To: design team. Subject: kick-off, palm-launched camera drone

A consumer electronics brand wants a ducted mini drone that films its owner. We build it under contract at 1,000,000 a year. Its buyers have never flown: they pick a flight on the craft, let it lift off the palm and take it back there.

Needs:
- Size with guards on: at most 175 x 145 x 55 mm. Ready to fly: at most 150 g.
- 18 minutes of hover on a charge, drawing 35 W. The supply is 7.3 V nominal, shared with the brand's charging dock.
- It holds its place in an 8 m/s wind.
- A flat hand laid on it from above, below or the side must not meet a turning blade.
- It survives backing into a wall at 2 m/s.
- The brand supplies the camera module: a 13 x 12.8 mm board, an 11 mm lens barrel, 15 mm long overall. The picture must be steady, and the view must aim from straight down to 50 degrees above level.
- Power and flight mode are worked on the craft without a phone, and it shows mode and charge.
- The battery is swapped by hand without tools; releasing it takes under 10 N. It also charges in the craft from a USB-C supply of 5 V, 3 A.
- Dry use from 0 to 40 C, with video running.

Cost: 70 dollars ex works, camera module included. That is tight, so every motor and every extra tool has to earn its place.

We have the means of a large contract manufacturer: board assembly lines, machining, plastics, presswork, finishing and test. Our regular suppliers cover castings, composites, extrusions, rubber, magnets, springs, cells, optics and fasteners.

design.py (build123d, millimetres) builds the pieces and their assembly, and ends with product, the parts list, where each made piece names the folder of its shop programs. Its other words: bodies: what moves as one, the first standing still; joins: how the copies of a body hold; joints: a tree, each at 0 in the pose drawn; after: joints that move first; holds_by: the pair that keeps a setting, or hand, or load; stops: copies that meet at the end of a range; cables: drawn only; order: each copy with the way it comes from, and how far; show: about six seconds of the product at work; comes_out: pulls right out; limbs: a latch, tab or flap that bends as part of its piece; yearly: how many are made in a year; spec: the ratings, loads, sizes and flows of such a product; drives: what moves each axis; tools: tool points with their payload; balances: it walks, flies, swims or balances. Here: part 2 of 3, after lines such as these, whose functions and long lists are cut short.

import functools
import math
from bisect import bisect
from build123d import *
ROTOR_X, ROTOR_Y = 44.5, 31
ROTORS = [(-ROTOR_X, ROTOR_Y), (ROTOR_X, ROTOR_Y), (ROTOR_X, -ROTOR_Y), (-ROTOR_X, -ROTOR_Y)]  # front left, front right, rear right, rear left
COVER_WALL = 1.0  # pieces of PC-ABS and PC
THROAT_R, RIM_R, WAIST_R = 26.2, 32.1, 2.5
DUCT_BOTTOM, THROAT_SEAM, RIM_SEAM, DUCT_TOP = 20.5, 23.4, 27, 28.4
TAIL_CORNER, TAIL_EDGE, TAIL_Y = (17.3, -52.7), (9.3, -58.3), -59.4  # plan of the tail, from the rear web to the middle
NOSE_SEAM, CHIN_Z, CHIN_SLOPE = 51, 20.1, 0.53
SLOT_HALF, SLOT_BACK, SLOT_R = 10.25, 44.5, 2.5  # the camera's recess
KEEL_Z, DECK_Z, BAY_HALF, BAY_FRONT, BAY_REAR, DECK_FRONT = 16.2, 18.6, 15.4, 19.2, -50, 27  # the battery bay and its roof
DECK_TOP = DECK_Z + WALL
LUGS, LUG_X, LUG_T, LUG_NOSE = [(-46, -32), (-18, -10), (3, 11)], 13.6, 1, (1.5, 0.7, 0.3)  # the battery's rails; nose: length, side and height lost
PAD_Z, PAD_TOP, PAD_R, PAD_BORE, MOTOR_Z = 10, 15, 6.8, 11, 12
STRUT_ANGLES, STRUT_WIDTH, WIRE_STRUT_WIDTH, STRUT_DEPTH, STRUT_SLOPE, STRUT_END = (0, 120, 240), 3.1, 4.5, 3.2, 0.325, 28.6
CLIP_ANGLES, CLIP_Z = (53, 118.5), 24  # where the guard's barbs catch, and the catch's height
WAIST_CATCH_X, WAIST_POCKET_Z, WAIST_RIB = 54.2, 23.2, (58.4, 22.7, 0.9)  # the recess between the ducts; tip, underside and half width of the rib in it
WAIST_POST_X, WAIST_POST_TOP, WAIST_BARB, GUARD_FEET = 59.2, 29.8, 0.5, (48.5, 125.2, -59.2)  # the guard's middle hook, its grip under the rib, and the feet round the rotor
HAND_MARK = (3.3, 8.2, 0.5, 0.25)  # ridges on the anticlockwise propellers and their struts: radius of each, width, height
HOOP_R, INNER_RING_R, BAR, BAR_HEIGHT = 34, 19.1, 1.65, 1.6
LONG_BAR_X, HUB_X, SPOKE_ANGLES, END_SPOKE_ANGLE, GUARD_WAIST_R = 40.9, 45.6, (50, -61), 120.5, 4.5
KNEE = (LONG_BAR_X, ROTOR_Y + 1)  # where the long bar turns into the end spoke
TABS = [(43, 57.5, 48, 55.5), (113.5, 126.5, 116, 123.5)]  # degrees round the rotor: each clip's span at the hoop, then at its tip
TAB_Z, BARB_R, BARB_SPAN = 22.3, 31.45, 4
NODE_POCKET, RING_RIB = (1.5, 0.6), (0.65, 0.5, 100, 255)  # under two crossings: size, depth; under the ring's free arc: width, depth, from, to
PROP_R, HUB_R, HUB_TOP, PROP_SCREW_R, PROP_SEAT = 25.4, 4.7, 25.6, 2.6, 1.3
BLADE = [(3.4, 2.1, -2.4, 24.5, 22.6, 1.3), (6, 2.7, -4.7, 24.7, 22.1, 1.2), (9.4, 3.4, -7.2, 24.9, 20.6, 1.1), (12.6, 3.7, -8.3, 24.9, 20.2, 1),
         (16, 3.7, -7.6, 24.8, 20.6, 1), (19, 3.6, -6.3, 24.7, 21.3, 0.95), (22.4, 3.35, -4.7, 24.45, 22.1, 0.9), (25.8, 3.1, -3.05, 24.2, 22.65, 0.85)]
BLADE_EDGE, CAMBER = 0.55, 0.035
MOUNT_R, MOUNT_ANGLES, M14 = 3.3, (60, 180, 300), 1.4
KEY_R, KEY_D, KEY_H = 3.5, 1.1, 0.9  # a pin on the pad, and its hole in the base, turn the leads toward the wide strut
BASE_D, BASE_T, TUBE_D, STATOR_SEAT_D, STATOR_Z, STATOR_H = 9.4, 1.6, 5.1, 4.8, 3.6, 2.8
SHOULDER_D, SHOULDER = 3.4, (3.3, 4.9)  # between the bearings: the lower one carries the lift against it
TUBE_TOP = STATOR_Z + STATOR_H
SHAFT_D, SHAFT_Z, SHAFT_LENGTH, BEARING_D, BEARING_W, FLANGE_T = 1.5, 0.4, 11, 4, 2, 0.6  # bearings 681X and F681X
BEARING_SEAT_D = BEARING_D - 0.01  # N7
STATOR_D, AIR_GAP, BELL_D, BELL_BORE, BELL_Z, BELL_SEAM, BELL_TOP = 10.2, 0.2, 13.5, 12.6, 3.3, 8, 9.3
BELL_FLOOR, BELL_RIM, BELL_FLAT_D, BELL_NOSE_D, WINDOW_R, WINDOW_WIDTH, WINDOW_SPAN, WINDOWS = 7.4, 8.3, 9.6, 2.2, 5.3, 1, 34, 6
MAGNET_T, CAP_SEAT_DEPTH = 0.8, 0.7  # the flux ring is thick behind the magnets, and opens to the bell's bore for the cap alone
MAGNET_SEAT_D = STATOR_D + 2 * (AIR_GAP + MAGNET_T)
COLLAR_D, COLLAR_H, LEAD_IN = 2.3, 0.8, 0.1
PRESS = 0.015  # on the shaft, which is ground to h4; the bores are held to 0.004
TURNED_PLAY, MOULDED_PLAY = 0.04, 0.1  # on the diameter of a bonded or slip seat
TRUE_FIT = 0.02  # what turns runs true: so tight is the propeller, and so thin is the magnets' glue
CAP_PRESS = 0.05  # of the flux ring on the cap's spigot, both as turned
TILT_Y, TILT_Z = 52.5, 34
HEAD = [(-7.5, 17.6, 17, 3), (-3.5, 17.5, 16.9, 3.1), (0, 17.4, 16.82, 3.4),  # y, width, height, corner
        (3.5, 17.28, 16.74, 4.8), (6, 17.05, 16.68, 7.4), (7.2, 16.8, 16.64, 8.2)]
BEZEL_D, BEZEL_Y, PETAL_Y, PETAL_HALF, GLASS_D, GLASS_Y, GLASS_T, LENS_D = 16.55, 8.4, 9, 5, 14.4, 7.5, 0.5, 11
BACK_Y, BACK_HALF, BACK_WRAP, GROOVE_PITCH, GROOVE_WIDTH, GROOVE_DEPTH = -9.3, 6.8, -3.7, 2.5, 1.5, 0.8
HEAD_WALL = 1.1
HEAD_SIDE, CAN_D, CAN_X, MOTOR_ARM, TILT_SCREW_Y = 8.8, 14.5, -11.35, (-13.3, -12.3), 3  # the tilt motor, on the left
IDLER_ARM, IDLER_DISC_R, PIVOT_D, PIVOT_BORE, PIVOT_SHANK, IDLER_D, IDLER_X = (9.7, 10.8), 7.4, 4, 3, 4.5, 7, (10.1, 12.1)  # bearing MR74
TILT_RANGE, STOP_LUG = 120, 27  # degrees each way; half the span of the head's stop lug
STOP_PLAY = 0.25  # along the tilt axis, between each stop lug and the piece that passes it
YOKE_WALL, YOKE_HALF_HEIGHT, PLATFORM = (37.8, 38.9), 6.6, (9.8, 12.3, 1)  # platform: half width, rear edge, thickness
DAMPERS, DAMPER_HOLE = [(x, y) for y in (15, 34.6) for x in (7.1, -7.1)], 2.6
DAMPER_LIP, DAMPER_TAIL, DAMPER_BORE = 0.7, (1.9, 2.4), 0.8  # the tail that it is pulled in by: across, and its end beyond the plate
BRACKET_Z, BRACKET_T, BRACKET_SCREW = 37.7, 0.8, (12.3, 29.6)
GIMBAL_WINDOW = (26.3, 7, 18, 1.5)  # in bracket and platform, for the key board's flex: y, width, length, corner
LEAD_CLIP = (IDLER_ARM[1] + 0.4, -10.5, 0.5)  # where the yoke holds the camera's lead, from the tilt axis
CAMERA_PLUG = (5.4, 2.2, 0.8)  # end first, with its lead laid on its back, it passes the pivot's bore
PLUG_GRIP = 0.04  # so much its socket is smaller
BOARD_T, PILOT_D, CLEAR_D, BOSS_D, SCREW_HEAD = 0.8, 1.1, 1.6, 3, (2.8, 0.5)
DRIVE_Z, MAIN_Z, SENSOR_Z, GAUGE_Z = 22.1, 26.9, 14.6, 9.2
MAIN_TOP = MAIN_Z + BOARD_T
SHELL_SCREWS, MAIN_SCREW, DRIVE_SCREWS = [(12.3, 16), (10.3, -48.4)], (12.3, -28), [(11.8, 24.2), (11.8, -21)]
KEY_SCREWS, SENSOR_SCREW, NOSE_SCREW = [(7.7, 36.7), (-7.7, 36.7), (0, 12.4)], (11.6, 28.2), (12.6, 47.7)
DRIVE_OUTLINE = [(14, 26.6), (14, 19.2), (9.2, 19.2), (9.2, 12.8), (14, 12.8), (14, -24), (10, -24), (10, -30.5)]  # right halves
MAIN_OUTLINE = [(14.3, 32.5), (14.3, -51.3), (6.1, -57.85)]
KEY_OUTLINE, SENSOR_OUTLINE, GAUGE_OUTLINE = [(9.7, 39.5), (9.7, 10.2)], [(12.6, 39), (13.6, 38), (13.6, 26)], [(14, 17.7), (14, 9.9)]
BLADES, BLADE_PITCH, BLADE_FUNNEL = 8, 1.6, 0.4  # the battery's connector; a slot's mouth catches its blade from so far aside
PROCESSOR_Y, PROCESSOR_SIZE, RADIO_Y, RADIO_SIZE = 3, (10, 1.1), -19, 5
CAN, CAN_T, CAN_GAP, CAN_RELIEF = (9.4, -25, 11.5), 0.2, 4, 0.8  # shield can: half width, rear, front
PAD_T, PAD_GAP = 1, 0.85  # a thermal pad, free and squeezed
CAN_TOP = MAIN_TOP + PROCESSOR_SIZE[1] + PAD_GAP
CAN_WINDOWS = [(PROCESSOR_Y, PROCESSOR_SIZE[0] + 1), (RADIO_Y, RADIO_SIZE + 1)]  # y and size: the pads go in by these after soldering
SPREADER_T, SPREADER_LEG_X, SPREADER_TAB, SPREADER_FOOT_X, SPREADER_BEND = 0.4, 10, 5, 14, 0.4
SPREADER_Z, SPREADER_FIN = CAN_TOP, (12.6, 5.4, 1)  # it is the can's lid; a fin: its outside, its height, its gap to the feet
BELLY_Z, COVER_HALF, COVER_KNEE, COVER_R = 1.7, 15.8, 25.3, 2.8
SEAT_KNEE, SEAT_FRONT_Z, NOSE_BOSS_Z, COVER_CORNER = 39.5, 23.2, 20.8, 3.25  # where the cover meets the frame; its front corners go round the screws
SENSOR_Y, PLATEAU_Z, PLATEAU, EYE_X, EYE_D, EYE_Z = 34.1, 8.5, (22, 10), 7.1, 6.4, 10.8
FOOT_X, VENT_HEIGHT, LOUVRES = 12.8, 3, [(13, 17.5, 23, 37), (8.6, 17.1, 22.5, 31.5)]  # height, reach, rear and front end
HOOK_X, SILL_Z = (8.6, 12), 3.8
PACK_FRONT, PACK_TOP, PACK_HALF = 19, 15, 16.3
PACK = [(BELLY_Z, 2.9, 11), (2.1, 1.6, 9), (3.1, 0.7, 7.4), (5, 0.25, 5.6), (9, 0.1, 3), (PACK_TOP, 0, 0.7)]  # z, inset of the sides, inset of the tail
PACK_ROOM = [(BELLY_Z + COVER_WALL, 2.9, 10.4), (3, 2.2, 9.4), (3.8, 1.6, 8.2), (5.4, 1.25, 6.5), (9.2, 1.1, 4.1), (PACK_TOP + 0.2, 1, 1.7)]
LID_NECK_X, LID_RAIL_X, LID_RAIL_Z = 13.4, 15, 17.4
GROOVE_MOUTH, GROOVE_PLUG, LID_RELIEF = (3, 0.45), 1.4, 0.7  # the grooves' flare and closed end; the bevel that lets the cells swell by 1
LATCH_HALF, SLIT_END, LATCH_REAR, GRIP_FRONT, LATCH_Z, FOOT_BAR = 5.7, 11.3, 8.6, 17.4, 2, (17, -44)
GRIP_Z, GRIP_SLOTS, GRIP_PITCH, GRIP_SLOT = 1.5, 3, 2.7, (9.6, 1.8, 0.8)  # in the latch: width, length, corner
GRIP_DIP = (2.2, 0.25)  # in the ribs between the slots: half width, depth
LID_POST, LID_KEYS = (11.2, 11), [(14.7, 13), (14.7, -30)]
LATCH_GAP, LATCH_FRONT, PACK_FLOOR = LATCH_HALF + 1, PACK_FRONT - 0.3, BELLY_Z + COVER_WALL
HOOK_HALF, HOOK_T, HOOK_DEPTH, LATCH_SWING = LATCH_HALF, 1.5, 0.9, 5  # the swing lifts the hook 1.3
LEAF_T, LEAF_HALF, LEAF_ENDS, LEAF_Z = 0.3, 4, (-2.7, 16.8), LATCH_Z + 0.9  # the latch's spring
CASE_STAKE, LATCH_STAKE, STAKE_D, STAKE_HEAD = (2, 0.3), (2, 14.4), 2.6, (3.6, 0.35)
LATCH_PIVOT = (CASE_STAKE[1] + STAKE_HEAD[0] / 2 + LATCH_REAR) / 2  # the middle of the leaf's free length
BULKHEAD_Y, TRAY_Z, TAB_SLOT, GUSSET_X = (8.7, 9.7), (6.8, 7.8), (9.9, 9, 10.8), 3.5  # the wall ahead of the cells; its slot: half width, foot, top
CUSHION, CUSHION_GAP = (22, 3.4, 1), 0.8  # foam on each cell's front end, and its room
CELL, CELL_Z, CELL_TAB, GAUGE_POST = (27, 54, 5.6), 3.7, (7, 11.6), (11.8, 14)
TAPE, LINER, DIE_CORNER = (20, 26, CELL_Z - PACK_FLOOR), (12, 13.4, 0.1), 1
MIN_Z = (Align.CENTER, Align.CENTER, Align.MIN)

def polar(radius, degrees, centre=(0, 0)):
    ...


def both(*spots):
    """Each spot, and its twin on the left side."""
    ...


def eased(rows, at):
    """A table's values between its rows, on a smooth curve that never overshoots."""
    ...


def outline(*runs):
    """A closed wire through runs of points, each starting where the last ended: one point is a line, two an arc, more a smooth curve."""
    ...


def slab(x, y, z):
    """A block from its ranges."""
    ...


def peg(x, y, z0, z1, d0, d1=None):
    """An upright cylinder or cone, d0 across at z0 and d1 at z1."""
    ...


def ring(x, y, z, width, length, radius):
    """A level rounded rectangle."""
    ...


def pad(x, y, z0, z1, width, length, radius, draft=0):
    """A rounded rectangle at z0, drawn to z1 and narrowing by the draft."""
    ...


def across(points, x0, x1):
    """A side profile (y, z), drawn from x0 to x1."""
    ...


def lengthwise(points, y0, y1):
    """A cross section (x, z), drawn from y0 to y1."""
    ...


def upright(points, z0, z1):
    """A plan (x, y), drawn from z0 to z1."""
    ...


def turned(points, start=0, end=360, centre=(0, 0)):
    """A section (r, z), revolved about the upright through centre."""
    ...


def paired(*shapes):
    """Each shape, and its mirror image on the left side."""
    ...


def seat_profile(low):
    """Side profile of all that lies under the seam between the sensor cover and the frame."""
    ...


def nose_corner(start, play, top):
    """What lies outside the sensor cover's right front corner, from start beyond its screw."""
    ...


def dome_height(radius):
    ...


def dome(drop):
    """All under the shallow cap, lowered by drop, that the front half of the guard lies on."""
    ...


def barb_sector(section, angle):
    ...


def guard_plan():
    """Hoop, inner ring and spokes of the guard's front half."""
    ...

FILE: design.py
def node_pocket(start, heading):
    """The square pocket under the place where a spoke crosses the inner ring."""
    (size, depth), way, off = NODE_POCKET, Vector(polar(1, heading)), Vector(start) - Vector(ROTORS[1])
    reach = math.sqrt((INNER_RING_R - BAR / 2) ** 2 - off.cross(way).length ** 2) - off.dot(way)
    return pad(0, 0, 26, 37, size, size, 0.2).rotate(Axis.Z, heading - 45).translate(Vector(start) + way * reach) & dome(BAR_HEIGHT - depth)


def ring_rib():
    (width, depth, first, last), radius = RING_RIB, INNER_RING_R - BAR / 2
    under, half = dome_height(radius) - BAR_HEIGHT, width / 2
    return turned([(radius - half, under - depth), (radius + half, under - depth), (radius + half + 0.05, under + 0.75), (radius - half - 0.05, under + 0.75)],
                  first, last, ROTORS[1])


def clip_tab(first, last, tip_first, tip_last):
    """A tab that hangs from the hoop outside the duct's rim."""
    # It hangs plumb
    inside, top = HOOP_R - BAR + 0.05, dome_height(HOOP_R) - 0.8
    middle = (tip_first + tip_last) / 2
    side = lambda angle, z: (HOOP_R * math.sin(math.radians(angle - middle)), z)
    face = across([side(first, top), side(first + 1, top - 1), side(tip_first, TAB_Z + 0.5), side(tip_first + 0.8, TAB_Z),
                   side(tip_last - 0.8, TAB_Z), side(tip_last, TAB_Z + 0.5), side(last - 0.6, top - 1), side(last, top)], 28, 36)
    wall = turned([(inside + 0.03, top), (inside + 0.1, TAB_Z), (inside + 1, TAB_Z), (HOOP_R - 0.03, top - 1), (HOOP_R - 0.03, top)], -15, 15)
    return (face & wall).rotate(Axis.Z, middle).translate((*ROTORS[1], 0))


@functools.cache
def make_guard():
    """The right guard; the left one is the same piece, turned round."""
    inside = HOOP_R - BAR + 0.05
    barb = [(inside + 0.05, 29), (inside - 0.05, CLIP_Z - 0.1), (BARB_R, CLIP_Z - 0.1), (BARB_R, CLIP_Z - 0.3),
            (inside - 0.15, TAB_Z), (inside + 0.5, TAB_Z), (inside + 0.5, 29)]
    over_barb = [(BARB_R - 0.1, 25), (inside + 0.05, 25), (inside + 0.05, 33), (BARB_R - 0.1, 33)]  # the mould's way to it
    with BuildPart() as half:
        with BuildSketch(Plane.XY.offset(26)):
            add(guard_plan())
        extrude(amount=11)
        add(dome(0), mode=Mode.INTERSECT)
        add(dome(BAR_HEIGHT), mode=Mode.SUBTRACT)
        crown = half.faces().filter_by(GeomType.SPHERE).sort_by(Axis.Z)[-1]
        fillet([e for e in crown.edges() if e.center().Y > 0.01], 0.5)
        add([barb_sector(over_barb, angle) for angle in CLIP_ANGLES], mode=Mode.SUBTRACT)
        add([node_pocket((HUB_X, ROTOR_Y), SPOKE_ANGLES[0]), node_pocket(KNEE, END_SPOKE_ANGLE)], mode=Mode.SUBTRACT)
        add(ring_rib())
        add([*[clip_tab(*tab) for tab in TABS], *[barb_sector(barb, angle) for angle in CLIP_ANGLES]])
        rest = [(RIM_R - 0.7, DUCT_TOP), (inside + 0.3, DUCT_TOP), (inside + 0.3, 29.8), (RIM_R - 0.7, 29.8)]  # feet on the rim
        add([turned(rest, angle - 1, angle + 1, ROTORS[1]) for angle in GUARD_FEET])
    with BuildPart() as guard:
        add([half.part, half.part.mirror(Plane.XZ)])
        # The hook that goes down between the ducts: its barb clears the rim, and snaps under the frame's rib
        tip, high, low = WAIST_RIB[0] - WAIST_BARB, WAIST_RIB[1] - 0.1, WAIST_RIB[1] - 1.5
        post = [(0, low, 1.05, 2.2), (0, low + 0.7, 1.15, 3), (0.15, WAIST_POST_TOP, 1.6, 4.6)]  # lean, height, thickness, width
        add(Solid.make_loft([ring(WAIST_POST_X + lean, 0, z, thick, wide, 0.3) for lean, z, thick, wide in post], ruled=True))
        add(lengthwise([(tip, high), (tip, high - 0.2), (tip + 0.8, low), (WAIST_POST_X, low), (WAIST_POST_X, high)], -1, 1))
    return guard.part


def blade_line(row, t):
    """A point on the mean line of a blade's section, from its leading edge (0) to its trailing edge (1)."""
    radius, lead, trail, high, low, _ = row
    return Vector(lead + (trail - lead) * t, radius, high + (low - high) * t + 4 * CAMBER * (lead - trail) * t * (1 - t))


def blade_section(row):
    ts, fullness = (0, 0.08, 0.25, 0.5, 0.75, 1), (0, 0.6, 1, 0.95, 0.6, 0)
    halves = [Vector(0, 0, (BLADE_EDGE + (row[5] * 1.1 - BLADE_EDGE) * full) / 2) for full in fullness]
    faces = [[blade_line(row, t) + half * side for t, half in zip(ts, halves)] for side in (1, -1)]
    upper, lower = [Edge.make_spline(points, parameters=list(ts)) for points in faces]
    return Wire([upper, Edge.make_line(faces[0][-1], faces[1][-1]), lower, Edge.make_line(faces[1][0], faces[0][0])])


def blade_rows():
    return [(r, *eased(BLADE, r)) for r in [BLADE[0][0] + (BLADE[-1][0] - BLADE[0][0]) * k / 10 for k in range(11)]]


@functools.cache
def make_propeller_cw():
    """Three blades, turning clockwise as seen from above."""
    seat = MOTOR_Z + BELL_TOP
    with BuildPart() as blade:
        add(Solid.make_loft([blade_section(row) for row in blade_rows()]))
        with BuildSketch(Plane.XY.offset(18)):
            Circle(PROP_R)
            Polygon((6.1, 0), (3, PROP_R + 1), (-2.8, PROP_R + 1), (-9.5, 15), (-9.5, 0), align=None, mode=Mode.INTERSECT)
        extrude(amount=9, mode=Mode.INTERSECT)
    with BuildPart() as propeller:
        with BuildSketch(Plane.XZ):
            with BuildLine():
                Polyline((HUB_R - 0.6, HUB_TOP), (0, HUB_TOP), (0, seat), (HUB_R, seat), (HUB_R - 0.1, HUB_TOP - 0.5))
                RadiusArc((HUB_R - 0.1, HUB_TOP - 0.5), (HUB_R - 0.6, HUB_TOP), -0.52)
            make_face()
        revolve(axis=Axis.Z)
        with PolarLocations(0, 3):
            add(blade.part)
        add([peg(0, 0, seat - 1, seat + 2.8, SHAFT_D - TRUE_FIT), peg(0, 0, seat, seat + 0.3, SHAFT_D + 0.3, SHAFT_D - 0.1)], mode=Mode.SUBTRACT)
        with Locations((0, PROP_SCREW_R, HUB_TOP), (0, -PROP_SCREW_R, HUB_TOP)):
            CounterBoreHole(CLEAR_D / 2, 1.35, HUB_TOP - seat - PROP_SEAT)
        add([pad(x, 0, seat - 1, HUB_TOP - 1.2, 2.2, 3.4, 0.9, 1) for x in (2.6, -2.6)], mode=Mode.SUBTRACT)  # cored out
    return propeller.part


def make_propeller_ccw():
    """The other hand, known by two ridges on its hub."""
    radius, _, width, height = HAND_MARK
    blades = mirror(make_propeller_cw(), Plane.YZ)
    with BuildPart() as propeller:
        add(blades)
        with BuildSketch(Plane.XY.offset(HUB_TOP)):
            with PolarLocations(0, 2):
                SlotArc(Edge.make_circle(radius, start_angle=-20, end_angle=20), width)
        extrude(amount=height)
    return propeller.part


# ---------------------------------------------------------------- sensor cover
def cover_slope(y):
    return BELLY_Z + (y - COVER_KNEE) * (CHIN_Z - BELLY_Z) / (NOSE_SEAM - COVER_KNEE)


def cover_body(wall):
    """The sensor cover as a solid, or the room a wall inside it: a ramp with a scoop, and the level face of the sensors."""
    rear, front, half = BAY_FRONT + wall, NOSE_SEAM + 4, COVER_HALF - wall
    ramp = [(rear + 0.1 * wall, BELLY_Z + wall), (COVER_KNEE - 0.32 * wall, BELLY_Z + wall), (front, cover_slope(front) + 1.23 * wall)]
    with BuildPart() as body:
        add(across([*ramp, (front, 30), (rear - 0.18 * wall, 30)], -17, 17))
        add(lengthwise([(0.3 - half, 0), (half - 0.3, 0), (half + 0.2, 31), (-half - 0.2, 31)], 10, 60), mode=Mode.INTERSECT)
        fillet([e for e in body.edges() if abs(e.center().X) < 1 and abs(e.center().Y - COVER_KNEE) < 0.5], 4.5 - wall)
        fillet([e for e in body.edges() if abs(e.center().X) > 10 and rear + 1 < e.center().Y < front - 1 and e.center().Z < 20], COVER_R - wall)
        width, length = PLATEAU[0] + 2 * wall, 20 + 2 * wall
        scoop = [ring(0, SENSOR_Y + 5, PLATEAU_Z + wall, width + 0.6, length + 0.4, 4.8 + wall),
                 ring(0, SENSOR_Y + 5, 0.7, width + 4.4, length + 8.2, 4.6 + wall)]
        add(Solid.make_loft(scoop, ruled=True), mode=Mode.SUBTRACT)
        width, length = PLATEAU[0] - 1.3 * wall, PLATEAU[1] - 1.3 * wall
        plateau = [ring(0, SENSOR_Y, PLATEAU_Z + wall, width, length, 4.7 - 0.65 * wall),
                   ring(0, SENSOR_Y, 14 + wall, width + 4, length + 4.4, 5 - 0.65 * wall)]
        add(Solid.make_loft(plateau, ruled=True))
    return body.part


def vents(inside):
    """The openings over the louvres of the right side."""
    return [slab((inside, 18), (rear + 2, front - 0.5), (z + COVER_WALL, z + COVER_WALL + VENT_HEIGHT)) for z, _, rear, front in LOUVRES]


def latch_hole():
    return slab((-HOOK_HALF - 0.4, HOOK_HALF + 0.4), (BAY_FRONT - 1.2, BAY_FRONT + 1.4), (SILL_Z, SILL_Z + HOOK_T + 2))


def cover_notches():
    """Room for the battery's plug, and a slit beside each hook."""
    return [slab(x, (BAY_FRONT - 1.2, BAY_FRONT + 1.4), (9.5, 18)) for x in ((-HOOK_X[1] - 1, -HOOK_X[1]), (-HOOK_X[0], HOOK_X[0]), (HOOK_X[1], HOOK_X[1] + 1))]


def louvre(z, reach, rear, front):
    root = COVER_HALF - 0.8
    return upright([(root, rear), (reach - 0.6, rear + 0.6), (reach, rear + 3), (reach, front - 2.2), (root, front + 0.6)], z, z + COVER_WALL)


def cover_hook():
    """The right hook, which snaps over the frame's deck."""
    y, catch, tip = BAY_FRONT, DECK_TOP + 0.15, DECK_TOP + 1.7
    return across([(y, KEEL_Z - 1), (y + 0.97, KEEL_Z - 1), (y + 0.92, tip), (y - 0.1, tip), (y - 0.8, catch + 0.35), (y - 0.8, catch), (y, catch)], *HOOK_X)


@functools.cache
def make_sensor_cover():
    wall, eyes, (nose_x, nose_y) = COVER_WALL, both((EYE_X, SENSOR_Y)), NOSE_SCREW
    with BuildPart() as room:
        add(cover_body(wall))
        eye_tubes = [peg(x, y, EYE_Z, 7, EYE_D + 1.8, EYE_D + 2) for x, y in eyes]
        add(eye_tubes + [peg(x, y, SENSOR_Z, 2, BOSS_D, BOSS_D + 0.3) for x, y in both(SENSOR_SCREW)], mode=Mode.SUBTRACT)
        add([peg(x, y, NOSE_BOSS_Z, 15, 5.6, 5.8) for x, y in both(NOSE_SCREW)], mode=Mode.SUBTRACT)
    with BuildPart() as cover:
        add(cover_body(0))
        add(across(seat_profile(0), -18, 18), mode=Mode.INTERSECT)
        add([room.part, slab((-18, 18), (NOSE_SEAM - 0.05, 60), (0, 30)), *paired(nose_corner(0.8, 0, 30))], mode=Mode.SUBTRACT)
        # The camera's recess with its lip, the feet, the hooks and the louvres
        add(pad(0, SLOT_BACK + 10, 10, 30, 2 * SLOT_HALF, 20, 2), mode=Mode.SUBTRACT)
        lip = across([*[(y, cover_slope(y) + 0.4) for y in (SLOT_BACK - 1.1, SLOT_BACK)], (SLOT_BACK - 0.06, 19.3), (SLOT_BACK - 1.04, 19.3)], -7.8, 7.8)
        rib = across([(SLOT_BACK - 0.5, 15.7), (SLOT_BACK + 0.35, 16.1), (SLOT_BACK + 0.3, 19.3), (SLOT_BACK - 0.5, 19.3)], 6.4, 7.3)
        foot = Solid.make_loft([ring(FOOT_X, 21, 0, 2.5, 3.4, 0.5), ring(FOOT_X, 22.5, BELLY_Z + 0.6, 3.2, 6.5, 0.6)], ruled=True)
        add([lip, *paired(rib, foot, cover_hook(), *[louvre(*row) for row in LOUVRES])])
        add([*paired(*vents(13.8)), *cover_notches(), latch_hole()], mode=Mode.SUBTRACT)
        # The sensors' three eyes
        infrared = [peg(x, y, PLATEAU_Z - 0.1, EYE_Z + 0.1, EYE_D + 0.1, EYE_D - 0.6) for x, y in eyes]
        add([*infrared, peg(0, SENSOR_Y, PLATEAU_Z - 0.1, PLATEAU_Z + wall + 0.1, 4.4, 2.4)], mode=Mode.SUBTRACT)
        # Screw holes, and room for the frame's bosses
        counterbore = lambda x, y: (peg(x, y, 15, NOSE_BOSS_Z - 1.2, 3.4, 3.15), peg(x, y, 18, 23, CLEAR_D))
        add([hole for spot in both(NOSE_SCREW) for hole in counterbore(*spot)], mode=Mode.SUBTRACT)
        add([peg(x, y, SENSOR_Z + 0.1, SENSOR_Z - 4, PILOT_D + 0.03, PILOT_D - 0.03) for x, y in both(SENSOR_SCREW)], mode=Mode.SUBTRACT)
        web_room = paired(slab((nose_x, 17), (nose_y - 1.4, nose_y + 1.4), (SEAT_FRONT_Z - 1.3, 26)))
        collar = [(1.7, 19.3), (2.78, 19.3), (2.75, NOSE_BOSS_Z + 1), (1.7, NOSE_BOSS_Z + 1)]  # locates the cover on the boss
        add(paired(turned(collar, 225, 315, NOSE_SCREW)))
        add([peg(x, y, NOSE_BOSS_Z, 26, BOSS_D + 0.5, BOSS_D + 0.7) for x, y in both(NOSE_SCREW)] + web_room, mode=Mode.SUBTRACT)
        add(upright([(-1.2, 22.6), (0, 20.3), (1.2, 22.6)], 1, BELLY_Z + 0.12), mode=Mode.SUBTRACT)  # the arrow that points to the latch
    return cover.part


# ---------------------------------------------------------------- battery
def pack_section(z, side, tail, front):
    half, end = PACK_HALF - side, TAIL_Y + tail
    curve = [(half, end + 16), (half - 0.1, end + 13.4), (half - 0.6, end + 10), (half - 2.4, end + 5.6),
             (8.8 - side / 2, end + 1.2), (4.4 - side / 4, end + 0.25), (0, end)]
    points = [(x, y, z) for x, y in curve + [(-x, y) for x, y in curve[-2::-1]]]
    return outline([points[0]], points[1:], [(-half, front, z)], [(half, front, z)])


def pack_body(rows, wall):
    """The battery's lower case, or the room in it: rounded below, drafted above."""
    front = lambda z: PACK_FRONT - wall - 0.012 * (PACK_TOP - z) * bool(wall)
    table = [(k, *row) for k, row in enumerate(rows)]
    return Solid.make_loft([pack_section(*row, front(row[0])) for row in (eased(table, k / 3) for k in range(3 * len(rows) - 2))])


def socket_notch():
    return slab((-7.1, 7.1), (17, 20), (GAUGE_Z + BOARD_T - 0.1, 16))


def latch_lift(y):
    return (y - LATCH_PIVOT) * math.tan(math.radians(LATCH_SWING))


LATCH_ROOF = SILL_Z + 0.1 + HOOK_T + latch_lift(PACK_FRONT - 0.4)  # the latch's stop


def stakes(spot):
    """Two pins through the leaf, with their heads as they are staked."""
    top = LEAF_Z + LEAF_T
    return [part for x, y in both(spot) for part in (peg(x, y, LEAF_Z - 0.1, top, STAKE_D), peg(x, y, top, top + STAKE_HEAD[1], STAKE_HEAD[0]))]

@functools.cache
def make_battery_case():
    gap, groove_rear = LATCH_GAP, LATCH_REAR - 2
    with BuildPart() as room:
        add(pack_body(PACK_ROOM, COVER_WALL))
        add(pad(0, LEAF_ENDS[0] + 11.5, LATCH_Z, LEAF_Z, 2 * gap + 3, 24, 1), mode=Mode.SUBTRACT)  # the leaf's seat
        add([peg(x, y, GAUGE_Z, 2, 2.4, 2.7) for x, y in both(GAUGE_POST)], mode=Mode.SUBTRACT)
    with BuildPart() as case:
        add(pack_body(PACK, 0))
        add([room.part, socket_notch()], mode=Mode.SUBTRACT)
        # The groove round the latch, the opening for it, and the window for its hook
        add(pad(0, groove_rear + 8, 1, LATCH_Z, 2 * gap, 16, 3), mode=Mode.SUBTRACT)
        add(pad(0, LATCH_REAR + 7.7, 1, LEAF_Z + 0.1, 2 * LATCH_HALF + 0.6, 16, 2.3), mode=Mode.SUBTRACT)
        add([slab((-gap, gap), (SLIT_END, 20), (1, LEAF_Z + 0.1)), slab((-gap, gap), (17, 20), (1, LATCH_ROOF))], mode=Mode.SUBTRACT)
        # Two ledges that take a finger's full force off the leaf, and the leaf's pins
        inner, under = LEAF_HALF + 0.3, LEAF_Z + latch_lift(SLIT_END) + 0.05
        ledge = [(inner, under), (LATCH_HALF + 0.3, under), (LATCH_HALF + 0.3, LEAF_Z - 0.1), (gap + 1.3, LEAF_Z - 0.1), (gap, under + 1.6), (inner, under + 1.6)]
        add([*paired(lengthwise(ledge, SLIT_END - 1.5, SLIT_END)), *stakes(CASE_STAKE)])
        # The rear foot, and the pins that locate the gauge board
        width, y = FOOT_BAR
        add(Solid.make_loft([ring(0, y, 0, width - 0.6, 2.4, 0.8), ring(0, y, BELLY_Z + 0.3, width + 0.4, 3.4, 1.2)], ruled=True))
        add([peg(x, y, GAUGE_Z - 0.1, GAUGE_Z + 1.2, 1.3) for x, y in both(GAUGE_POST)])
    return case.part


def make_battery_latch():
    """The ribbed grip, and the hook that lies behind the sensor cover's sill."""
    front, catch, shank = LATCH_FRONT, BAY_FRONT + COVER_WALL + 0.25, SILL_Z + 0.1
    root, barb = LEAF_ENDS[1] + 0.3, SILL_Z - HOOK_DEPTH
    with BuildPart() as latch:
        with BuildSketch(Plane.XY.offset(LEAF_Z)):
            with Locations((0, (LATCH_REAR + GRIP_FRONT) / 2)):
                RectangleRounded(2 * LATCH_HALF, GRIP_FRONT - LATCH_REAR, 2)
        extrude(amount=GRIP_Z - LEAF_Z)
        add(slab((-LATCH_HALF, LATCH_HALF), (GRIP_FRONT - 2, front), (LATCH_Z, LEAF_Z)))
        with BuildSketch(Plane.XY.offset(GRIP_Z)):
            with Locations(*[(0, LATCH_REAR + 1.7 + GRIP_PITCH * k) for k in range(GRIP_SLOTS)]):
                RectangleRounded(*GRIP_SLOT)
        extrude(amount=LATCH_Z - GRIP_Z, mode=Mode.SUBTRACT)
        dip, depth = GRIP_DIP
        add(lengthwise([(-dip - 0.5, GRIP_Z), (-dip, GRIP_Z + depth), (dip, GRIP_Z + depth), (dip + 0.5, GRIP_Z)],
                       LATCH_REAR + 1.7, LATCH_REAR + 1.7 + GRIP_PITCH * (GRIP_SLOTS - 1)), mode=Mode.SUBTRACT)
        # A rib round the leaf's end, the hook and the leaf's pins
        with BuildSketch(Plane.XY.offset(LEAF_Z)):
            with Locations((0, SLIT_END + 0.4)):
                Rectangle(2 * LATCH_HALF, front - SLIT_END - 0.4, align=(Align.CENTER, Align.MIN))
                Rectangle(2 * LEAF_HALF + 0.6, root - SLIT_END - 0.4, align=(Align.CENTER, Align.MIN), mode=Mode.SUBTRACT)
        extrude(amount=shank - LEAF_Z)
        hook = [(root, shank), (catch, shank), (catch, barb), (catch + 0.6, barb), (catch + 2.5, shank + 0.4), (catch + 2.5, shank + HOOK_T - 0.4),
                (catch + 0.6, shank + HOOK_T), (root + 0.3, shank + HOOK_T)]
        add([across(hook, -HOOK_HALF, HOOK_HALF), *stakes(LATCH_STAKE)])
    return latch.part


def make_latch_spring():
    """A flat leaf, which is both the latch's hinge and its spring."""
    with BuildPart() as leaf:
        with BuildSketch(Plane.XY.offset(LEAF_Z)):
            with Locations((0, sum(LEAF_ENDS) / 2)):
                RectangleRounded(2 * LEAF_HALF, LEAF_ENDS[1] - LEAF_ENDS[0], DIE_CORNER)
        extrude(amount=LEAF_T)
        with Locations(*[(x, y, LEAF_Z + LEAF_T) for x, y in both(CASE_STAKE, LATCH_STAKE)]):
            Hole((STAKE_D + MOULDED_PLAY) / 2)
    return leaf.part


def lid_plan(z0, z1):
    return Solid.extrude(Face(pack_section(z0, *PACK[-1][1:], PACK_FRONT)), (0, 0, z1 - z0))


def lid_room(wall):
    inside = Solid.extrude(Face(pack_section(PACK_TOP - 0.1, wall, PACK[-1][2] + wall, PACK_FRONT - wall)), (0, 0, 5))
    neck, roof = LID_NECK_X - wall, LID_RAIL_Z + COVER_WALL - wall
    half = [(neck + LID_RELIEF + 1, PACK_TOP - 1), (neck, PACK_TOP + LID_RELIEF), (neck, roof)]
    return inside & lengthwise(half + [(-x, z) for x, z in half[::-1]], -70, 30)


def make_battery_lid():
    """The lid with the two grooves that the frame's lugs run in."""
    wall, top = COVER_WALL, LID_RAIL_Z + COVER_WALL
    half = [(17, PACK_TOP), (17, PACK_TOP + wall), (LID_NECK_X, PACK_TOP + wall), (LID_NECK_X, LID_RAIL_Z), (LID_RAIL_X, LID_RAIL_Z), (LID_RAIL_X, top)]
    with BuildPart() as lid:
        add(lengthwise(half + [(-x, z) for x, z in half[::-1]], -60, 20))
        # Each groove flares at its mouth, and is shut behind the rear lug, so that the pack won't go in tail first
        (length, flare), shut = GROOVE_MOUTH, LUGS[0][0] - 0.2
        mouth = [(PACK_FRONT - length, PACK_TOP + wall), (PACK_FRONT, PACK_TOP + wall), (PACK_FRONT, LID_RAIL_Z + flare), (PACK_FRONT - length, LID_RAIL_Z)]
        add(paired(across(mouth, LID_NECK_X, 17)), mode=Mode.SUBTRACT)
        add(slab((-LID_RAIL_X, LID_RAIL_X), (shut - GROOVE_PLUG, shut), (PACK_TOP + wall, LID_RAIL_Z)))
        add(lid_plan(PACK_TOP, top), mode=Mode.INTERSECT)
        add(lid_room(wall), mode=Mode.SUBTRACT)
        # The upper half of the wall ahead of the cells, and its gussets
        (rear, front), foot, roof = BULKHEAD_Y, TAB_SLOT[2], LID_RAIL_Z + 0.1
        rib = across([(rear + 0.05, foot), (front - 0.05, foot), (front + 0.05, roof), (rear - 0.05, roof)], -14, 14)
        add(rib & lengthwise([(-12.5, foot), (12.5, foot), (12.7, roof), (-12.7, roof)], 0, 20))
        gusset = lambda z, reach, half: Wire.make_polygon([(GUSSET_X + dx, y, z) for dx, y in ((-half, front - 0.3), (half, front - 0.3), (half, reach), (-half, reach))])
        add(paired(Solid.make_loft([gusset(foot + 0.2, front + 0.5, 0.45), gusset(roof, front + 4, 0.52)], ruled=True)))
        post_x, post_y = LID_POST  # two posts on the wall hold the gauge board down
        web = lengthwise([(post_x - 0.8, foot + 0.2), (post_x + 0.8, foot + 0.2), (post_x + 0.9, roof), (post_x - 0.9, roof)], front - 0.3, post_y)
        add(paired(peg(post_x, post_y, GAUGE_Z + BOARD_T, roof, 2, 2.2), web))
        add([pad(x, y, PACK_TOP + 0.1, PACK_TOP - 1, 1, 8, 0.3) for x, y in both(*LID_KEYS)])  # locate it in the case
    return lid.part


def make_cell_tray():
    """The lower half of the wall ahead of the cells, and a shelf that shuts the gauge board off from the latch's openings."""
    (rear, front), (low, high), (slot, sill, top) = BULKHEAD_Y, TRAY_Z, TAB_SLOT
    over_leaf = LEAF_Z + LEAF_T + latch_lift(front) + 0.1
    half = [(LEAF_HALF + 0.3, over_leaf), (LEAF_HALF + 0.5, over_leaf - LEAF_T), (LATCH_HALF + 0.3, over_leaf - LEAF_T), (LATCH_HALF + 0.5, LEAF_Z),
            (13.6, LEAF_Z), (14.5, 3.8), (14.85, 5.4), (14.95, low), (14.95, high), (14.85, top), (slot + 0.1, top), (slot, sill)]
    side = [(rear + 0.04, LEAF_Z), (front - 0.04, LEAF_Z), (front, low), (PACK_FRONT - COVER_WALL - 0.25, low), (PACK_FRONT - COVER_WALL - 0.25, high),
            (front, high), (front - 0.04, top), (rear + 0.04, top), (rear, high), (rear, low)]
    with BuildPart() as tray:
        add(across(side, -16, 16))
        add(lengthwise(half + [(-x, z) for x, z in half[::-1]], 0, 20), mode=Mode.INTERSECT)
        with Locations(*[(x, y, high) for x, y in both(GAUGE_POST)]):
            Hole(1.35)
    return tray.part


def make_cell_cushion():
    return die_cut(*CUSHION)


def make_cell():
    with BuildPart() as cell:
        with BuildSketch(Plane.XZ):
            RectangleRounded(CELL[0], CELL[2], 2.2, align=(Align.CENTER, Align.MIN))
        extrude(amount=CELL[1] / 2, both=True)
        fillet(cell.faces().sort_by(Axis.Y)[0].edges(), 2)
    return cell.part


def make_cell_tape():
    return die_cut(*TAPE)


def make_cell_liner():
    """Self-adhesive film that keeps the pouch off the latch's spring."""
    return die_cut(*LINER)


def blade_xs():
    return [BLADE_PITCH * (k - (BLADES - 1) / 2) for k in range(BLADES)]


def make_battery_socket():
    with BuildPart() as socket:
        Box(14, 5, 4.9, align=MIN_Z)
        with Locations(*[(x, 0.5, 2.5) for x in blade_xs()]):
            Box(0.5, 4, 3.4, mode=Mode.SUBTRACT)
        mouth = lambda y, grow: Wire.make_polygon([(sx * (0.25 + grow), y, 2.5 + sz * (1.7 + grow)) for sx, sz in ((1, 1), (-1, 1), (-1, -1), (1, -1))])
        with Locations(*[(x, 0) for x in blade_xs()]):
            add(Solid.make_loft([mouth(1.7, 0), mouth(2.5, BLADE_FUNNEL)], ruled=True), mode=Mode.SUBTRACT)
    return socket.part


def make_battery_plug():
    """Eight pointed blades on a riser that hangs from the drive board."""
    drop = DRIVE_Z - GAUGE_Z - BOARD_T - 2.5
    with BuildPart() as plug:
        Box(14, 3.6, drop + 2, align=(Align.CENTER, Align.CENTER, Align.MAX))
        with Locations(*[(x, -4.2, -drop) for x in blade_xs()]):
            Box(0.45, 5, 3)
        chamfer(plug.edges().filter_by(Axis.Z).group_by(Axis.Y)[0], 0.15)
    return plug.part


# ---------------------------------------------------------------- rotor motors
def lathe_part(points):
    with BuildPart() as part:
        with BuildSketch(Plane.XZ):
            Polygon(*points, align=None)
        revolve(axis=Axis.Z)
    return part.part


BASE_PROFILE = [(BEARING_D / 2 + LEAD_IN, 0), (BASE_D / 2 - 0.2, 0), (BASE_D / 2, 0.2), (BASE_D / 2, BASE_T),  # flange
                (TUBE_D / 2, BASE_T), (TUBE_D / 2, STATOR_Z),  # tube
                (STATOR_SEAT_D / 2, STATOR_Z), (STATOR_SEAT_D / 2, TUBE_TOP - LEAD_IN), (STATOR_SEAT_D / 2 - LEAD_IN, TUBE_TOP),  # stator seat
                (BEARING_D / 2 + LEAD_IN, TUBE_TOP), (BEARING_SEAT_D / 2, TUBE_TOP - LEAD_IN), (BEARING_SEAT_D / 2, SHOULDER[1]),  # upper bearing seat
                (SHOULDER_D / 2, SHOULDER[1]), (SHOULDER_D / 2, SHOULDER[0]),
                (BEARING_SEAT_D / 2, SHOULDER[0]), (BEARING_SEAT_D / 2, LEAD_IN)]  # lower bearing seat
SPIGOT_R = (BELL_BORE + CAP_PRESS) / 2
BELL_PROFILE = [((SHAFT_D - PRESS) / 2 + LEAD_IN, TUBE_TOP + FLANGE_T), (BELL_NOSE_D / 2, TUBE_TOP + FLANGE_T), (BELL_NOSE_D / 2, BELL_FLOOR),  # nose
                (SPIGOT_R - LEAD_IN, BELL_FLOOR), (SPIGOT_R, BELL_FLOOR + LEAD_IN), (SPIGOT_R, BELL_SEAM),  # spigot
                (BELL_D / 2, BELL_SEAM), (BELL_D / 2, BELL_RIM), (BELL_FLAT_D / 2, BELL_TOP), ((SHAFT_D - PRESS) / 2, BELL_TOP),  # rim and propeller seat
                ((SHAFT_D - PRESS) / 2, TUBE_TOP + FLANGE_T + LEAD_IN)]  # bore


def make_motor_base():
    with BuildPart() as base:
        add(lathe_part(BASE_PROFILE))
        with Locations(*[polar(MOUNT_R, angle) for angle in MOUNT_ANGLES]):
            Hole(M14 / 2)
        with Locations(polar(KEY_R, STRUT_ANGLES[2])):
            Hole(KEY_D / 2)
    return base.part


def make_bell_cap():
    with BuildPart() as cap:
        add(lathe_part(BELL_PROFILE))
        with BuildSketch():
            with PolarLocations(0, WINDOWS):
                SlotArc(Edge.make_circle(WINDOW_R, start_angle=-WINDOW_SPAN / 2, end_angle=WINDOW_SPAN / 2), WINDOW_WIDTH)
        extrude(amount=BELL_TOP + 1, mode=Mode.SUBTRACT)
        with Locations((0, PROP_SCREW_R), (0, -PROP_SCREW_R)):
            Hole(M14 / 2)
    return cap.part


def sleeve(outside, bore, height):
    with BuildPart() as tube:
        Cylinder(outside / 2, height, align=MIN_Z)
        Hole(bore / 2)
    return tube.part


def make_flux_ring():
    with BuildPart() as tube:
        add(sleeve(BELL_D, MAGNET_SEAT_D, BELL_SEAM - BELL_Z))
        with Locations((0, 0, BELL_SEAM - BELL_Z)):
            Hole(BELL_BORE / 2, CAP_SEAT_DEPTH)
        chamfer(tube.edges().group_by(Axis.Z)[0], LEAD_IN)
    return tube.part


def make_shaft_collar():
    with BuildPart() as collar:
        add(sleeve(COLLAR_D, SHAFT_D - PRESS, COLLAR_H))
        chamfer(collar.edges().filter_by(GeomType.CIRCLE).group_by(Axis.Z)[-1].sort_by(SortBy.RADIUS)[0], LEAD_IN)
    return collar.part


def make_shaft():
    """A hardened and ground pin."""
    with BuildPart() as pin:
        Cylinder(SHAFT_D / 2, SHAFT_LENGTH, align=MIN_Z)
        chamfer(pin.edges().filter_by(GeomType.CIRCLE), 0.15)
    return pin.part


def magnet_ring(outside, bore, height):
    """Twelve poles."""
    with BuildPart() as magnets:
        add(sleeve(outside, bore, height))
        with PolarLocations(bore / 2, 12):
            Box(outside - bore - 0.3, 0.45, 3 * height, mode=Mode.SUBTRACT)
    return magnets.part


def make_magnet_ring():
    return magnet_ring(MAGNET_SEAT_D - TRUE_FIT, STATOR_D + 2 * AIR_GAP, STATOR_H + 0.6)


def wound_core(outside, bore, height, turns):
    """Nine laminated teeth with their shoes, and a coil on each."""
    root, shoe = bore / 2 + 0.55, outside / 2 - 0.4
    with BuildPart() as core:
        with BuildSketch():
            Circle(outside / 2)
            Circle(shoe, mode=Mode.SUBTRACT)
            with PolarLocations(outside / 2, 9, 20):
                Rectangle(2, 0.7, mode=Mode.SUBTRACT)
            Circle(root)
            with PolarLocations((root + shoe) / 2, 9):
                Rectangle(shoe - root + 0.4, 0.9)
            Circle(bore / 2, mode=Mode.SUBTRACT)
        extrude(amount=height)
        with BuildSketch(Plane.YZ.offset(root + 0.1), mode=Mode.PRIVATE) as coil:
            with Locations((0, height / 2)):
                RectangleRounded(2, height + 2 * turns, 0.85 * turns)
        with PolarLocations(0, 9):
            add(Solid.extrude(coil.sketch.face(), (shoe - root - 0.35, 0, 0)))
    return core.part


def make_stator():
    return wound_core(STATOR_D, STATOR_SEAT_D + TURNED_PLAY, STATOR_H, 0.65)


def inner_ring(bore, outside, width):
    return sleeve(bore + 0.28 * (outside - bore), bore, width)


def outer_ring(bore, outside, width):
    """The outer ring with its balls and shields, which stand back from both faces."""
    race, gap = outside / 2 - 0.14 * (outside - bore), bore / 2 + 0.14 * (outside - bore) + 0.02
    return lathe_part([(gap, 0.15), (race, 0.15), (race, 0), (outside / 2, 0), (outside / 2, width), (race, width), (race, width - 0.15), (gap, width - 0.15)])


def make_rotor_bearing_inner():
    return inner_ring(SHAFT_D, BEARING_D, BEARING_W)


def make_lower_bearing():
    return outer_ring(SHAFT_D, BEARING_D, BEARING_W)


def make_upper_bearing():
    with BuildPart() as bearing:
        add(make_lower_bearing())
        with Locations((0, 0, BEARING_W - FLANGE_T)):
            add(sleeve(BEARING_D + 1, BEARING_D - 0.2, FLANGE_T))
    return bearing.part


def make_lead_sleeve():
    return sleeve(2.6, 2.1, 20.5)


# ---------------------------------------------------------------- camera head, about the tilt axis
FORWARD = Plane((0, 0, 0), x_dir=(1, 0, 0), z_dir=(0, 1, 0))  # z looks where the lens does


def head_body(rows):
    return Solid.make_loft([FORWARD * ring(0, 0, *row) for row in rows])


def sideways(x0, x1, d, y=0, z=0):
    """A cylinder along the tilt axis."""
    return Solid.make_cylinder(d / 2, abs(x1 - x0), Plane((min(x0, x1), y, z), z_dir=(1, 0, 0)))


def stop_lug(heading, half_span, inner, outer, x0, x1):
    """A lug whose flanks point at the tilt axis."""
    corners = (inner, -half_span), (outer, -half_span), (outer, half_span), (inner, half_span)
    return across([polar(radius, heading + angle) for radius, angle in corners], x0, x1)


def head_room(wall):
    rows = [(y, width - 2 * wall, height - 2 * wall, corner - wall / 2) for y, width, height, corner in HEAD[:-1]]
    return head_body([(HEAD[0][0] - 0.3, *rows[0][1:]), *rows[1:]])


def back_notch():
    return pad(0, BACK_WRAP - 5, -10, 10, 2 * BACK_HALF + 0.2, 10.2, 1.3)


def side_holes(x0, x1):
    """The bore for the idler pivot, and that with a flat for the tilt motor's spigot."""
    return sideways(x0, x1, PIVOT_D + MOULDED_PLAY), sideways(-x1, -x0, 5 + MOULDED_PLAY) - slab((-x1 - 1, 0), (-3, -2 - MOULDED_PLAY / 2), (-3, 3))


@functools.cache
def make_camera_housing():
    with BuildPart() as housing:
        add([head_body(HEAD), FORWARD * peg(0, 0, HEAD[-1][0], PETAL_Y, BEZEL_D, BEZEL_D - 0.15)])
        add(paired(upright([(PETAL_HALF - 0.8, PETAL_Y + 0.1), (PETAL_HALF + 0.2, BEZEL_Y), (9, BEZEL_Y), (9, PETAL_Y + 0.1)], -9, 9)), mode=Mode.SUBTRACT)
        lug = stop_lug(0, STOP_LUG, 2.8, 6, 8, IDLER_ARM[0] - STOP_PLAY)
        add([sideways(-HEAD_SIDE, -8, 10), sideways(8, IDLER_ARM[0] - STOP_PLAY, PIVOT_D + 2), lug])  # motor seat and pivot boss
        add([head_room(HEAD_WALL), FORWARD * peg(0, 0, 5, GLASS_Y, LENS_D + 0.1), FORWARD * peg(0, 0, GLASS_Y, PETAL_Y + 1, GLASS_D + 0.2)], mode=Mode.SUBTRACT)
        add([back_notch(), *side_holes(6, 10)], mode=Mode.SUBTRACT)
    return housing.part


def back_grooves():
    """Five grooves that run over the top, down the back and under the bottom."""
    floor, xs = HEAD[0][2] / 2 - 0.05 - GROOVE_DEPTH, [GROOVE_PITCH * k for k in range(-2, 3)]
    return ([pad(x, BACK_WRAP - 5, side * floor, side * 10, GROOVE_WIDTH, 8, 0.6) for x in xs for side in (1, -1)]
            + [slab((x - GROOVE_WIDTH / 2, x + GROOVE_WIDTH / 2), (-11, HEAD[0][0] - 1), (-10, 10)) for x in xs])


@functools.cache
def make_camera_back():
    """The finned back, which cools the image sensor."""
    y, width, height, corner = HEAD[0]
    high, inside = height / 2 - 0.05, height / 2 - 1.9
    with BuildPart() as back:
        upper = [(BACK_WRAP, high - 0.1), (y, high), (BACK_Y + 0.5, high - 0.7), (BACK_Y, high - 2)]
        add(across(upper + [(along, -z) for along, z in upper[::-1]], -BACK_HALF, BACK_HALF))
        add(pad(0, BACK_WRAP - 5, -10, 10, 2 * BACK_HALF, 10, 1.2), mode=Mode.INTERSECT)
        add(FORWARD * pad(0, 0, y, y - 1, width, height - 0.3, corner, 3))
        add(across([(y, -inside), (0, -inside - 0.4), (0, inside + 0.4), (y, inside)], -8, 8), mode=Mode.SUBTRACT)
        add(back_grooves(), mode=Mode.SUBTRACT)
    return back.part


def make_camera_module():
    """Image board with its inertial sensor, lens holder and wide-angle lens; it looks along z."""
    with BuildPart() as module:
        with BuildSketch(Plane.XY.offset(HEAD[0][0])):
            RectangleRounded(13, 12.8, 1.5)
        extrude(amount=1.6)
        with BuildSketch(Plane.XY.offset(HEAD[0][0] + 1.6)):
            RectangleRounded(11, 11, 1.5)
        extrude(amount=3.4)
        barrel = [(0, -3), (4.3, -3), (4.3, 3), (LENS_D / 2, 4.2), (LENS_D / 2, GLASS_Y - 0.1), (4.9, GLASS_Y - 0.1)]
        front = [(4.7, 7), (4.1, 7), (3.9, 6.6), (3.3, 6.6), (3.1, 6.2), (2.4, 6.2), (1.7, 6.65), (0.9, 6.9), (0, 7)]
        add(turned(barrel + front))
    return module.part


def disc(d, thickness):
    with BuildPart() as pane:
        Cylinder(d / 2, thickness, align=MIN_Z)
    return pane.part


def make_lens_glass():
    return disc(GLASS_D, GLASS_T)


def make_tilt_rotor():
    """Can, magnets and shaft of the flat gimbal motor, along z from the face that sits on the housing."""
    depth, outer, wall = -CAN_X - HEAD_SIDE, CAN_D / 2, 0.45
    with BuildPart() as rotor:
        add(lathe_part([(0, -1.1), (2.5, -1.1), (2.5, 0), (outer, 0), (outer, depth), (outer - wall, depth), (outer - wall, wall),
                        (1, wall), (1, depth + 0.6), (0, depth + 0.6)]))
        add(slab((-3, -2), (-3, 3), (-2, 0)), mode=Mode.SUBTRACT)
        with Locations((0, 0, wall)):
            add(magnet_ring(CAN_D - 0.8, 11.9, 1.7))
    return rotor.part


def make_tilt_stator():
    """Windings, bearing tube, and the base with its two Hall sensors."""
    face = -MOTOR_ARM[1] - HEAD_SIDE
    with BuildPart() as stator:
        add(lathe_part([(1.02, 0.6), (2.2, 0.6), (2.2, face - 1.5), (4.4, face - 1.5), (4.4, face - 0.8), (5.6, face - 0.8), (5.6, face), (1.02, face)]))
        with Locations((0, 0, 0.75)):
            add(wound_core(11.5, 4.2, 0.65, 0.18))
        add([peg(x, 0, face - 1.5, face + 1, M14) for x in (TILT_SCREW_Y, -TILT_SCREW_Y)], mode=Mode.SUBTRACT)
    return stator.part


JOURNAL_R = PIVOT_D / 2 - 0.01  # a slip fit in the bearing
PIVOT_PROFILE = [(PIVOT_BORE / 2, 0), (JOURNAL_R - 0.2, 0), (JOURNAL_R, 0.2), (JOURNAL_R, PIVOT_SHANK),
                 (2.4, PIVOT_SHANK), (2.4, PIVOT_SHANK + 0.5), (PIVOT_BORE / 2, PIVOT_SHANK + 0.5)]


def make_pivot():
    """The hollow idler pin that the camera's cable runs through."""
    return lathe_part(PIVOT_PROFILE)


def make_pivot_liner():
    """Slit along its length, so that it goes over the lead once the plug is through."""
    with BuildPart() as liner:
        add(sleeve(PIVOT_BORE - 0.1, PIVOT_BORE - 0.6, PIVOT_PROFILE[-1][1] + 0.2))
        add(slab((-0.05, 0.05), (0, PIVOT_BORE), (-1, 9)), mode=Mode.SUBTRACT)
    return liner.part


def keyed_block(width, length, height):
    with BuildPart() as block:
        Box(width, length, height, align=(Align.CENTER, Align.CENTER, Align.MAX))
        chamfer(block.edges().filter_by(Axis.Z).sort_by_distance((9, -9, 0))[0], 0.6)
    return block.part


def make_camera_socket():
    """Ten ways for micro-coax, open downward."""
    width, length, height = CAMERA_PLUG
    with BuildPart() as socket:
        Box(width + 0.8, length + 0.8, 0.8, align=(Align.CENTER, Align.CENTER, Align.MAX))
        with Locations((0, 0, -0.4)):
            add(keyed_block(width - PLUG_GRIP, length - PLUG_GRIP, height), mode=Mode.SUBTRACT)
    return socket.part


def make_camera_plug():
    return keyed_block(*CAMERA_PLUG)


def make_idler_bearing():
    return outer_ring(PIVOT_D, IDLER_D, IDLER_X[1] - IDLER_X[0])


def make_idler_bearing_inner():
    return inner_ring(PIVOT_D, IDLER_D, IDLER_X[1] - IDLER_X[0])


def yoke_blade(x0, x1, y0, y1):
    """An upright wall, drafted both ways from the tilt axis."""
    section = lambda z, d: Wire.make_polygon([(x0 + d, y0 + d, z), (x1 - d, y0 + d, z), (x1 - d, y1 - d, z), (x0 + d, y1 - d, z)])
    return Solid.make_loft([section(-8, 0.1), section(0, 0), section(8, 0.1)], ruled=True)


@functools.cache
def make_yoke():
    """Two arms on a cross wall, and the platform that hangs on the dampers."""
    rear, front = [y - TILT_Y for y in YOKE_WALL]
    high, (half, end, thick) = YOKE_HALF_HEIGHT, PLATFORM
    taper = lambda neck: across([(rear - 1, -high), (front, -high), (0, -neck), (0, neck), (front, high), (rear - 1, high)], -15, 15)
    arm = lambda radius, neck: sideways(-15, 15, 2 * radius).fuse(taper(neck))
    with BuildPart() as yoke:
        add(yoke_blade(MOTOR_ARM[0] + 0.05, IDLER_ARM[1], rear, front) & slab((-15, 15), (-20, 0), (-high, high)))
        add([yoke_blade(MOTOR_ARM[0] + 0.05, MOTOR_ARM[1] - 0.05, rear, 9) & arm(4.6, 4.5), yoke_blade(*IDLER_ARM, rear, 9) & arm(IDLER_DISC_R, 5.5)])
        add([sideways(*MOTOR_ARM, 9), sideways(IDLER_ARM[0] + 0.2, IDLER_X[1], IDLER_D + 1.8)])
        add(stop_lug(180, 180 - TILT_RANGE - STOP_LUG, 4, 7.6, HEAD_SIDE + STOP_PLAY, IDLER_ARM[0] + 0.3))
        with BuildSketch(Plane.XY.offset(-thick / 2)):
            with Locations((0, (end - TILT_Y + front) / 2 - 0.1)):
                RectangleRounded(2 * half, front - end + TILT_Y - 0.2, 0.8)
            with Locations((0, GIMBAL_WINDOW[0] - TILT_Y)):
                RectangleRounded(*GIMBAL_WINDOW[1:], mode=Mode.SUBTRACT)
            with Locations(*[(x, y - TILT_Y) for x, y in DAMPERS]):
                Circle(DAMPER_HOLE / 2, mode=Mode.SUBTRACT)
        extrude(amount=thick)
        # The clip that grips the camera's lead behind the idler
        x, y, z = LEAD_CLIP
        clip = [(IDLER_ARM[1] - 0.3, z - 1.3), (x + 1.15, z - 1.3), (x + 1.15, z + 0.9), (x + 0.55, z + 0.9), (x + 0.4, z + 0.4), (x + 0.4, z - 0.4), (IDLER_ARM[1] - 0.3, z - 0.4)]
        add(lengthwise(clip, y - 1, y + 1))
        screw_holes = [sideways(-15, -12, CLEAR_D, y) for y in (TILT_SCREW_Y, -TILT_SCREW_Y)]
        add([sideways(IDLER_X[0], 14, IDLER_D + MOULDED_PLAY), sideways(9, 11, IDLER_D - 0.7), *screw_holes], mode=Mode.SUBTRACT)
    return yoke.part


def damper_profile():
    """From the platform's underside up: tail, cone, neck, bulb, neck, cone, tail."""
    neck, low, high = DAMPER_HOLE / 2, PLATFORM[2], BRACKET_Z - TILT_Z + PLATFORM[2] / 2
    top = high + BRACKET_T
    (tail, reach), lip = DAMPER_TAIL, neck + DAMPER_LIP
    head = [(neck, 0), (lip, 0), (lip, 0.4), (tail / 2, 1.4), (tail / 2, reach), (DAMPER_BORE / 2, reach)]
    bulb = [(neck, low), (2.1, low), (2.45, low + 1), (2.45, high - 1), (2.1, high), (neck, high)]
    return [*[(r, -z) for r, z in head[::-1]], *bulb, *[(r, top + z) for r, z in head]]


def make_damper():
    return lathe_part(damper_profile())


BRACKET_OUTLINE = [(PLATFORM[0], PLATFORM[1]), (PLATFORM[0], 27), (14.3, 27.6), (14.3, 31.6), (PLATFORM[0], 32.2), (PLATFORM[0], 37.1)]  # right half


def make_gimbal_bracket():
    with BuildPart() as bracket:
        with BuildSketch():
            Polygon(*whole(BRACKET_OUTLINE), align=None)
            fillet(vertices(), BRACKET_T)
            with Locations((0, GIMBAL_WINDOW[0])):
                RectangleRounded(*GIMBAL_WINDOW[1:], mode=Mode.SUBTRACT)
            with Locations(*DAMPERS):
                Circle(DAMPER_HOLE / 2, mode=Mode.SUBTRACT)
            with Locations(*both(BRACKET_SCREW)):
                Circle(CLEAR_D / 2, mode=Mode.SUBTRACT)
        extrude(amount=BRACKET_T)
    return bracket.part


def whole(half):
    """An outline from its right half, anticlockwise."""
    half = sorted([half, half[::-1]], key=lambda points: points[0][1])[0]
    return half + [(-x, y) for x, y in half[::-1]]


def die_cut(width, length, thickness):
    with BuildPart() as sheet:
        with BuildSketch():
            RectangleRounded(width, length, DIE_CORNER)
        extrude(amount=thickness)
    return sheet.part


# ---------------------------------------------------------------- boards and what sits on them
BOARDS = {  # right half of the outline, screw holes
    "drive": (DRIVE_OUTLINE, both(*DRIVE_SCREWS)),
    "main": (MAIN_OUTLINE, both(*SHELL_SCREWS, MAIN_SCREW)),
    "key": (KEY_OUTLINE, KEY_SCREWS),
    "sensor": (SENSOR_OUTLINE, both(SENSOR_SCREW)),
    "gauge": (GAUGE_OUTLINE, both(GAUGE_POST)),
}
BOARD_CORNER = 0.6


def board_plan(name):
    with BuildSketch() as plate:
        Polygon(*whole(BOARDS[name][0]), align=None)
        fillet(vertices(), BOARD_CORNER)
    return plate.sketch


def board(name):
    with BuildPart() as laminate:
        extrude(board_plan(name), amount=BOARD_T)
        with Locations(*BOARDS[name][1]):
            Hole(CLEAR_D / 2)
    return laminate.part


def make_drive_board():
    return board("drive")


def make_main_board():
    return board("main")


def make_key_board():
    return board("key")


def make_sensor_board():
    return board("sensor")


def make_gauge_board():
    return board("gauge")


def block(width, length, height):
    with BuildPart() as part:
        Box(width, length, height, align=MIN_Z)
    return part.part


def make_processor():
    return block(PROCESSOR_SIZE[0], PROCESSOR_SIZE[0], PROCESSOR_SIZE[1])


def make_radio():
    return block(RADIO_SIZE, RADIO_SIZE, PROCESSOR_SIZE[1])


def make_radio_pad():
    return die_cut(RADIO_SIZE, RADIO_SIZE, PAD_T)


def make_thermal_pad():
    return die_cut(PROCESSOR_SIZE[0], PROCESSOR_SIZE[0], PAD_T)


def bent_strip(points, thickness, radius):
    """The section of a bent sheet: points is its middle line in x and z, radius that inside the bends."""
    with BuildSketch(Plane.XZ) as section:
        with BuildLine():
            FilletPolyline(*points, radius=radius + thickness / 2)
        trace(line_width=thickness)
    return section.sketch

def make_shield_can():
    """Four flanges, soldered round the processor, storage and radio; the heat spreader shuts its two windows."""
    half, rear, front = CAN
    top, length, relief = CAN_TOP - MAIN_TOP - CAN_T / 2, front - rear, CAN_RELIEF
    hat = lambda reach: bent_strip([(CAN_T / 2 - reach, 0), (CAN_T / 2 - reach, top), (reach - CAN_T / 2, top), (reach - CAN_T / 2, 0)], CAN_T, CAN_T)
    sides, ends = hat(half), Rot(0, 0, 90) * hat(length / 2)
    with BuildPart() as can:
        extrude(sides, amount=length / 2 - relief, both=True)
        extrude(ends, amount=half - relief, both=True)
        # Gaps in the end flanges, where the strip carried it
        add([slab((-CAN_GAP / 2, CAN_GAP / 2), sorted((end * (length / 2 - relief), end * length)), (-1, 3)) for end in (1, -1)], mode=Mode.SUBTRACT)
        add([pad(0, y - (rear + front) / 2, 0, 3, size, size, DIE_CORNER) for y, size in CAN_WINDOWS], mode=Mode.SUBTRACT)
    return can.part


SPREADER_TABS = (SHELL_SCREWS[0][1], MAIN_SCREW[1])
SPREADER_ENDS = (SPREADER_TABS[1] - SPREADER_TAB / 2, SPREADER_TABS[0] + SPREADER_TAB / 2)
SPREADER_WAIST = SPREADER_LEG_X - SPREADER_BEND - 0.6
SPREADER_FIN_ENDS = (SPREADER_ENDS[0] + SPREADER_TAB + SPREADER_FIN[2], SPREADER_ENDS[1] - SPREADER_TAB - SPREADER_FIN[2])
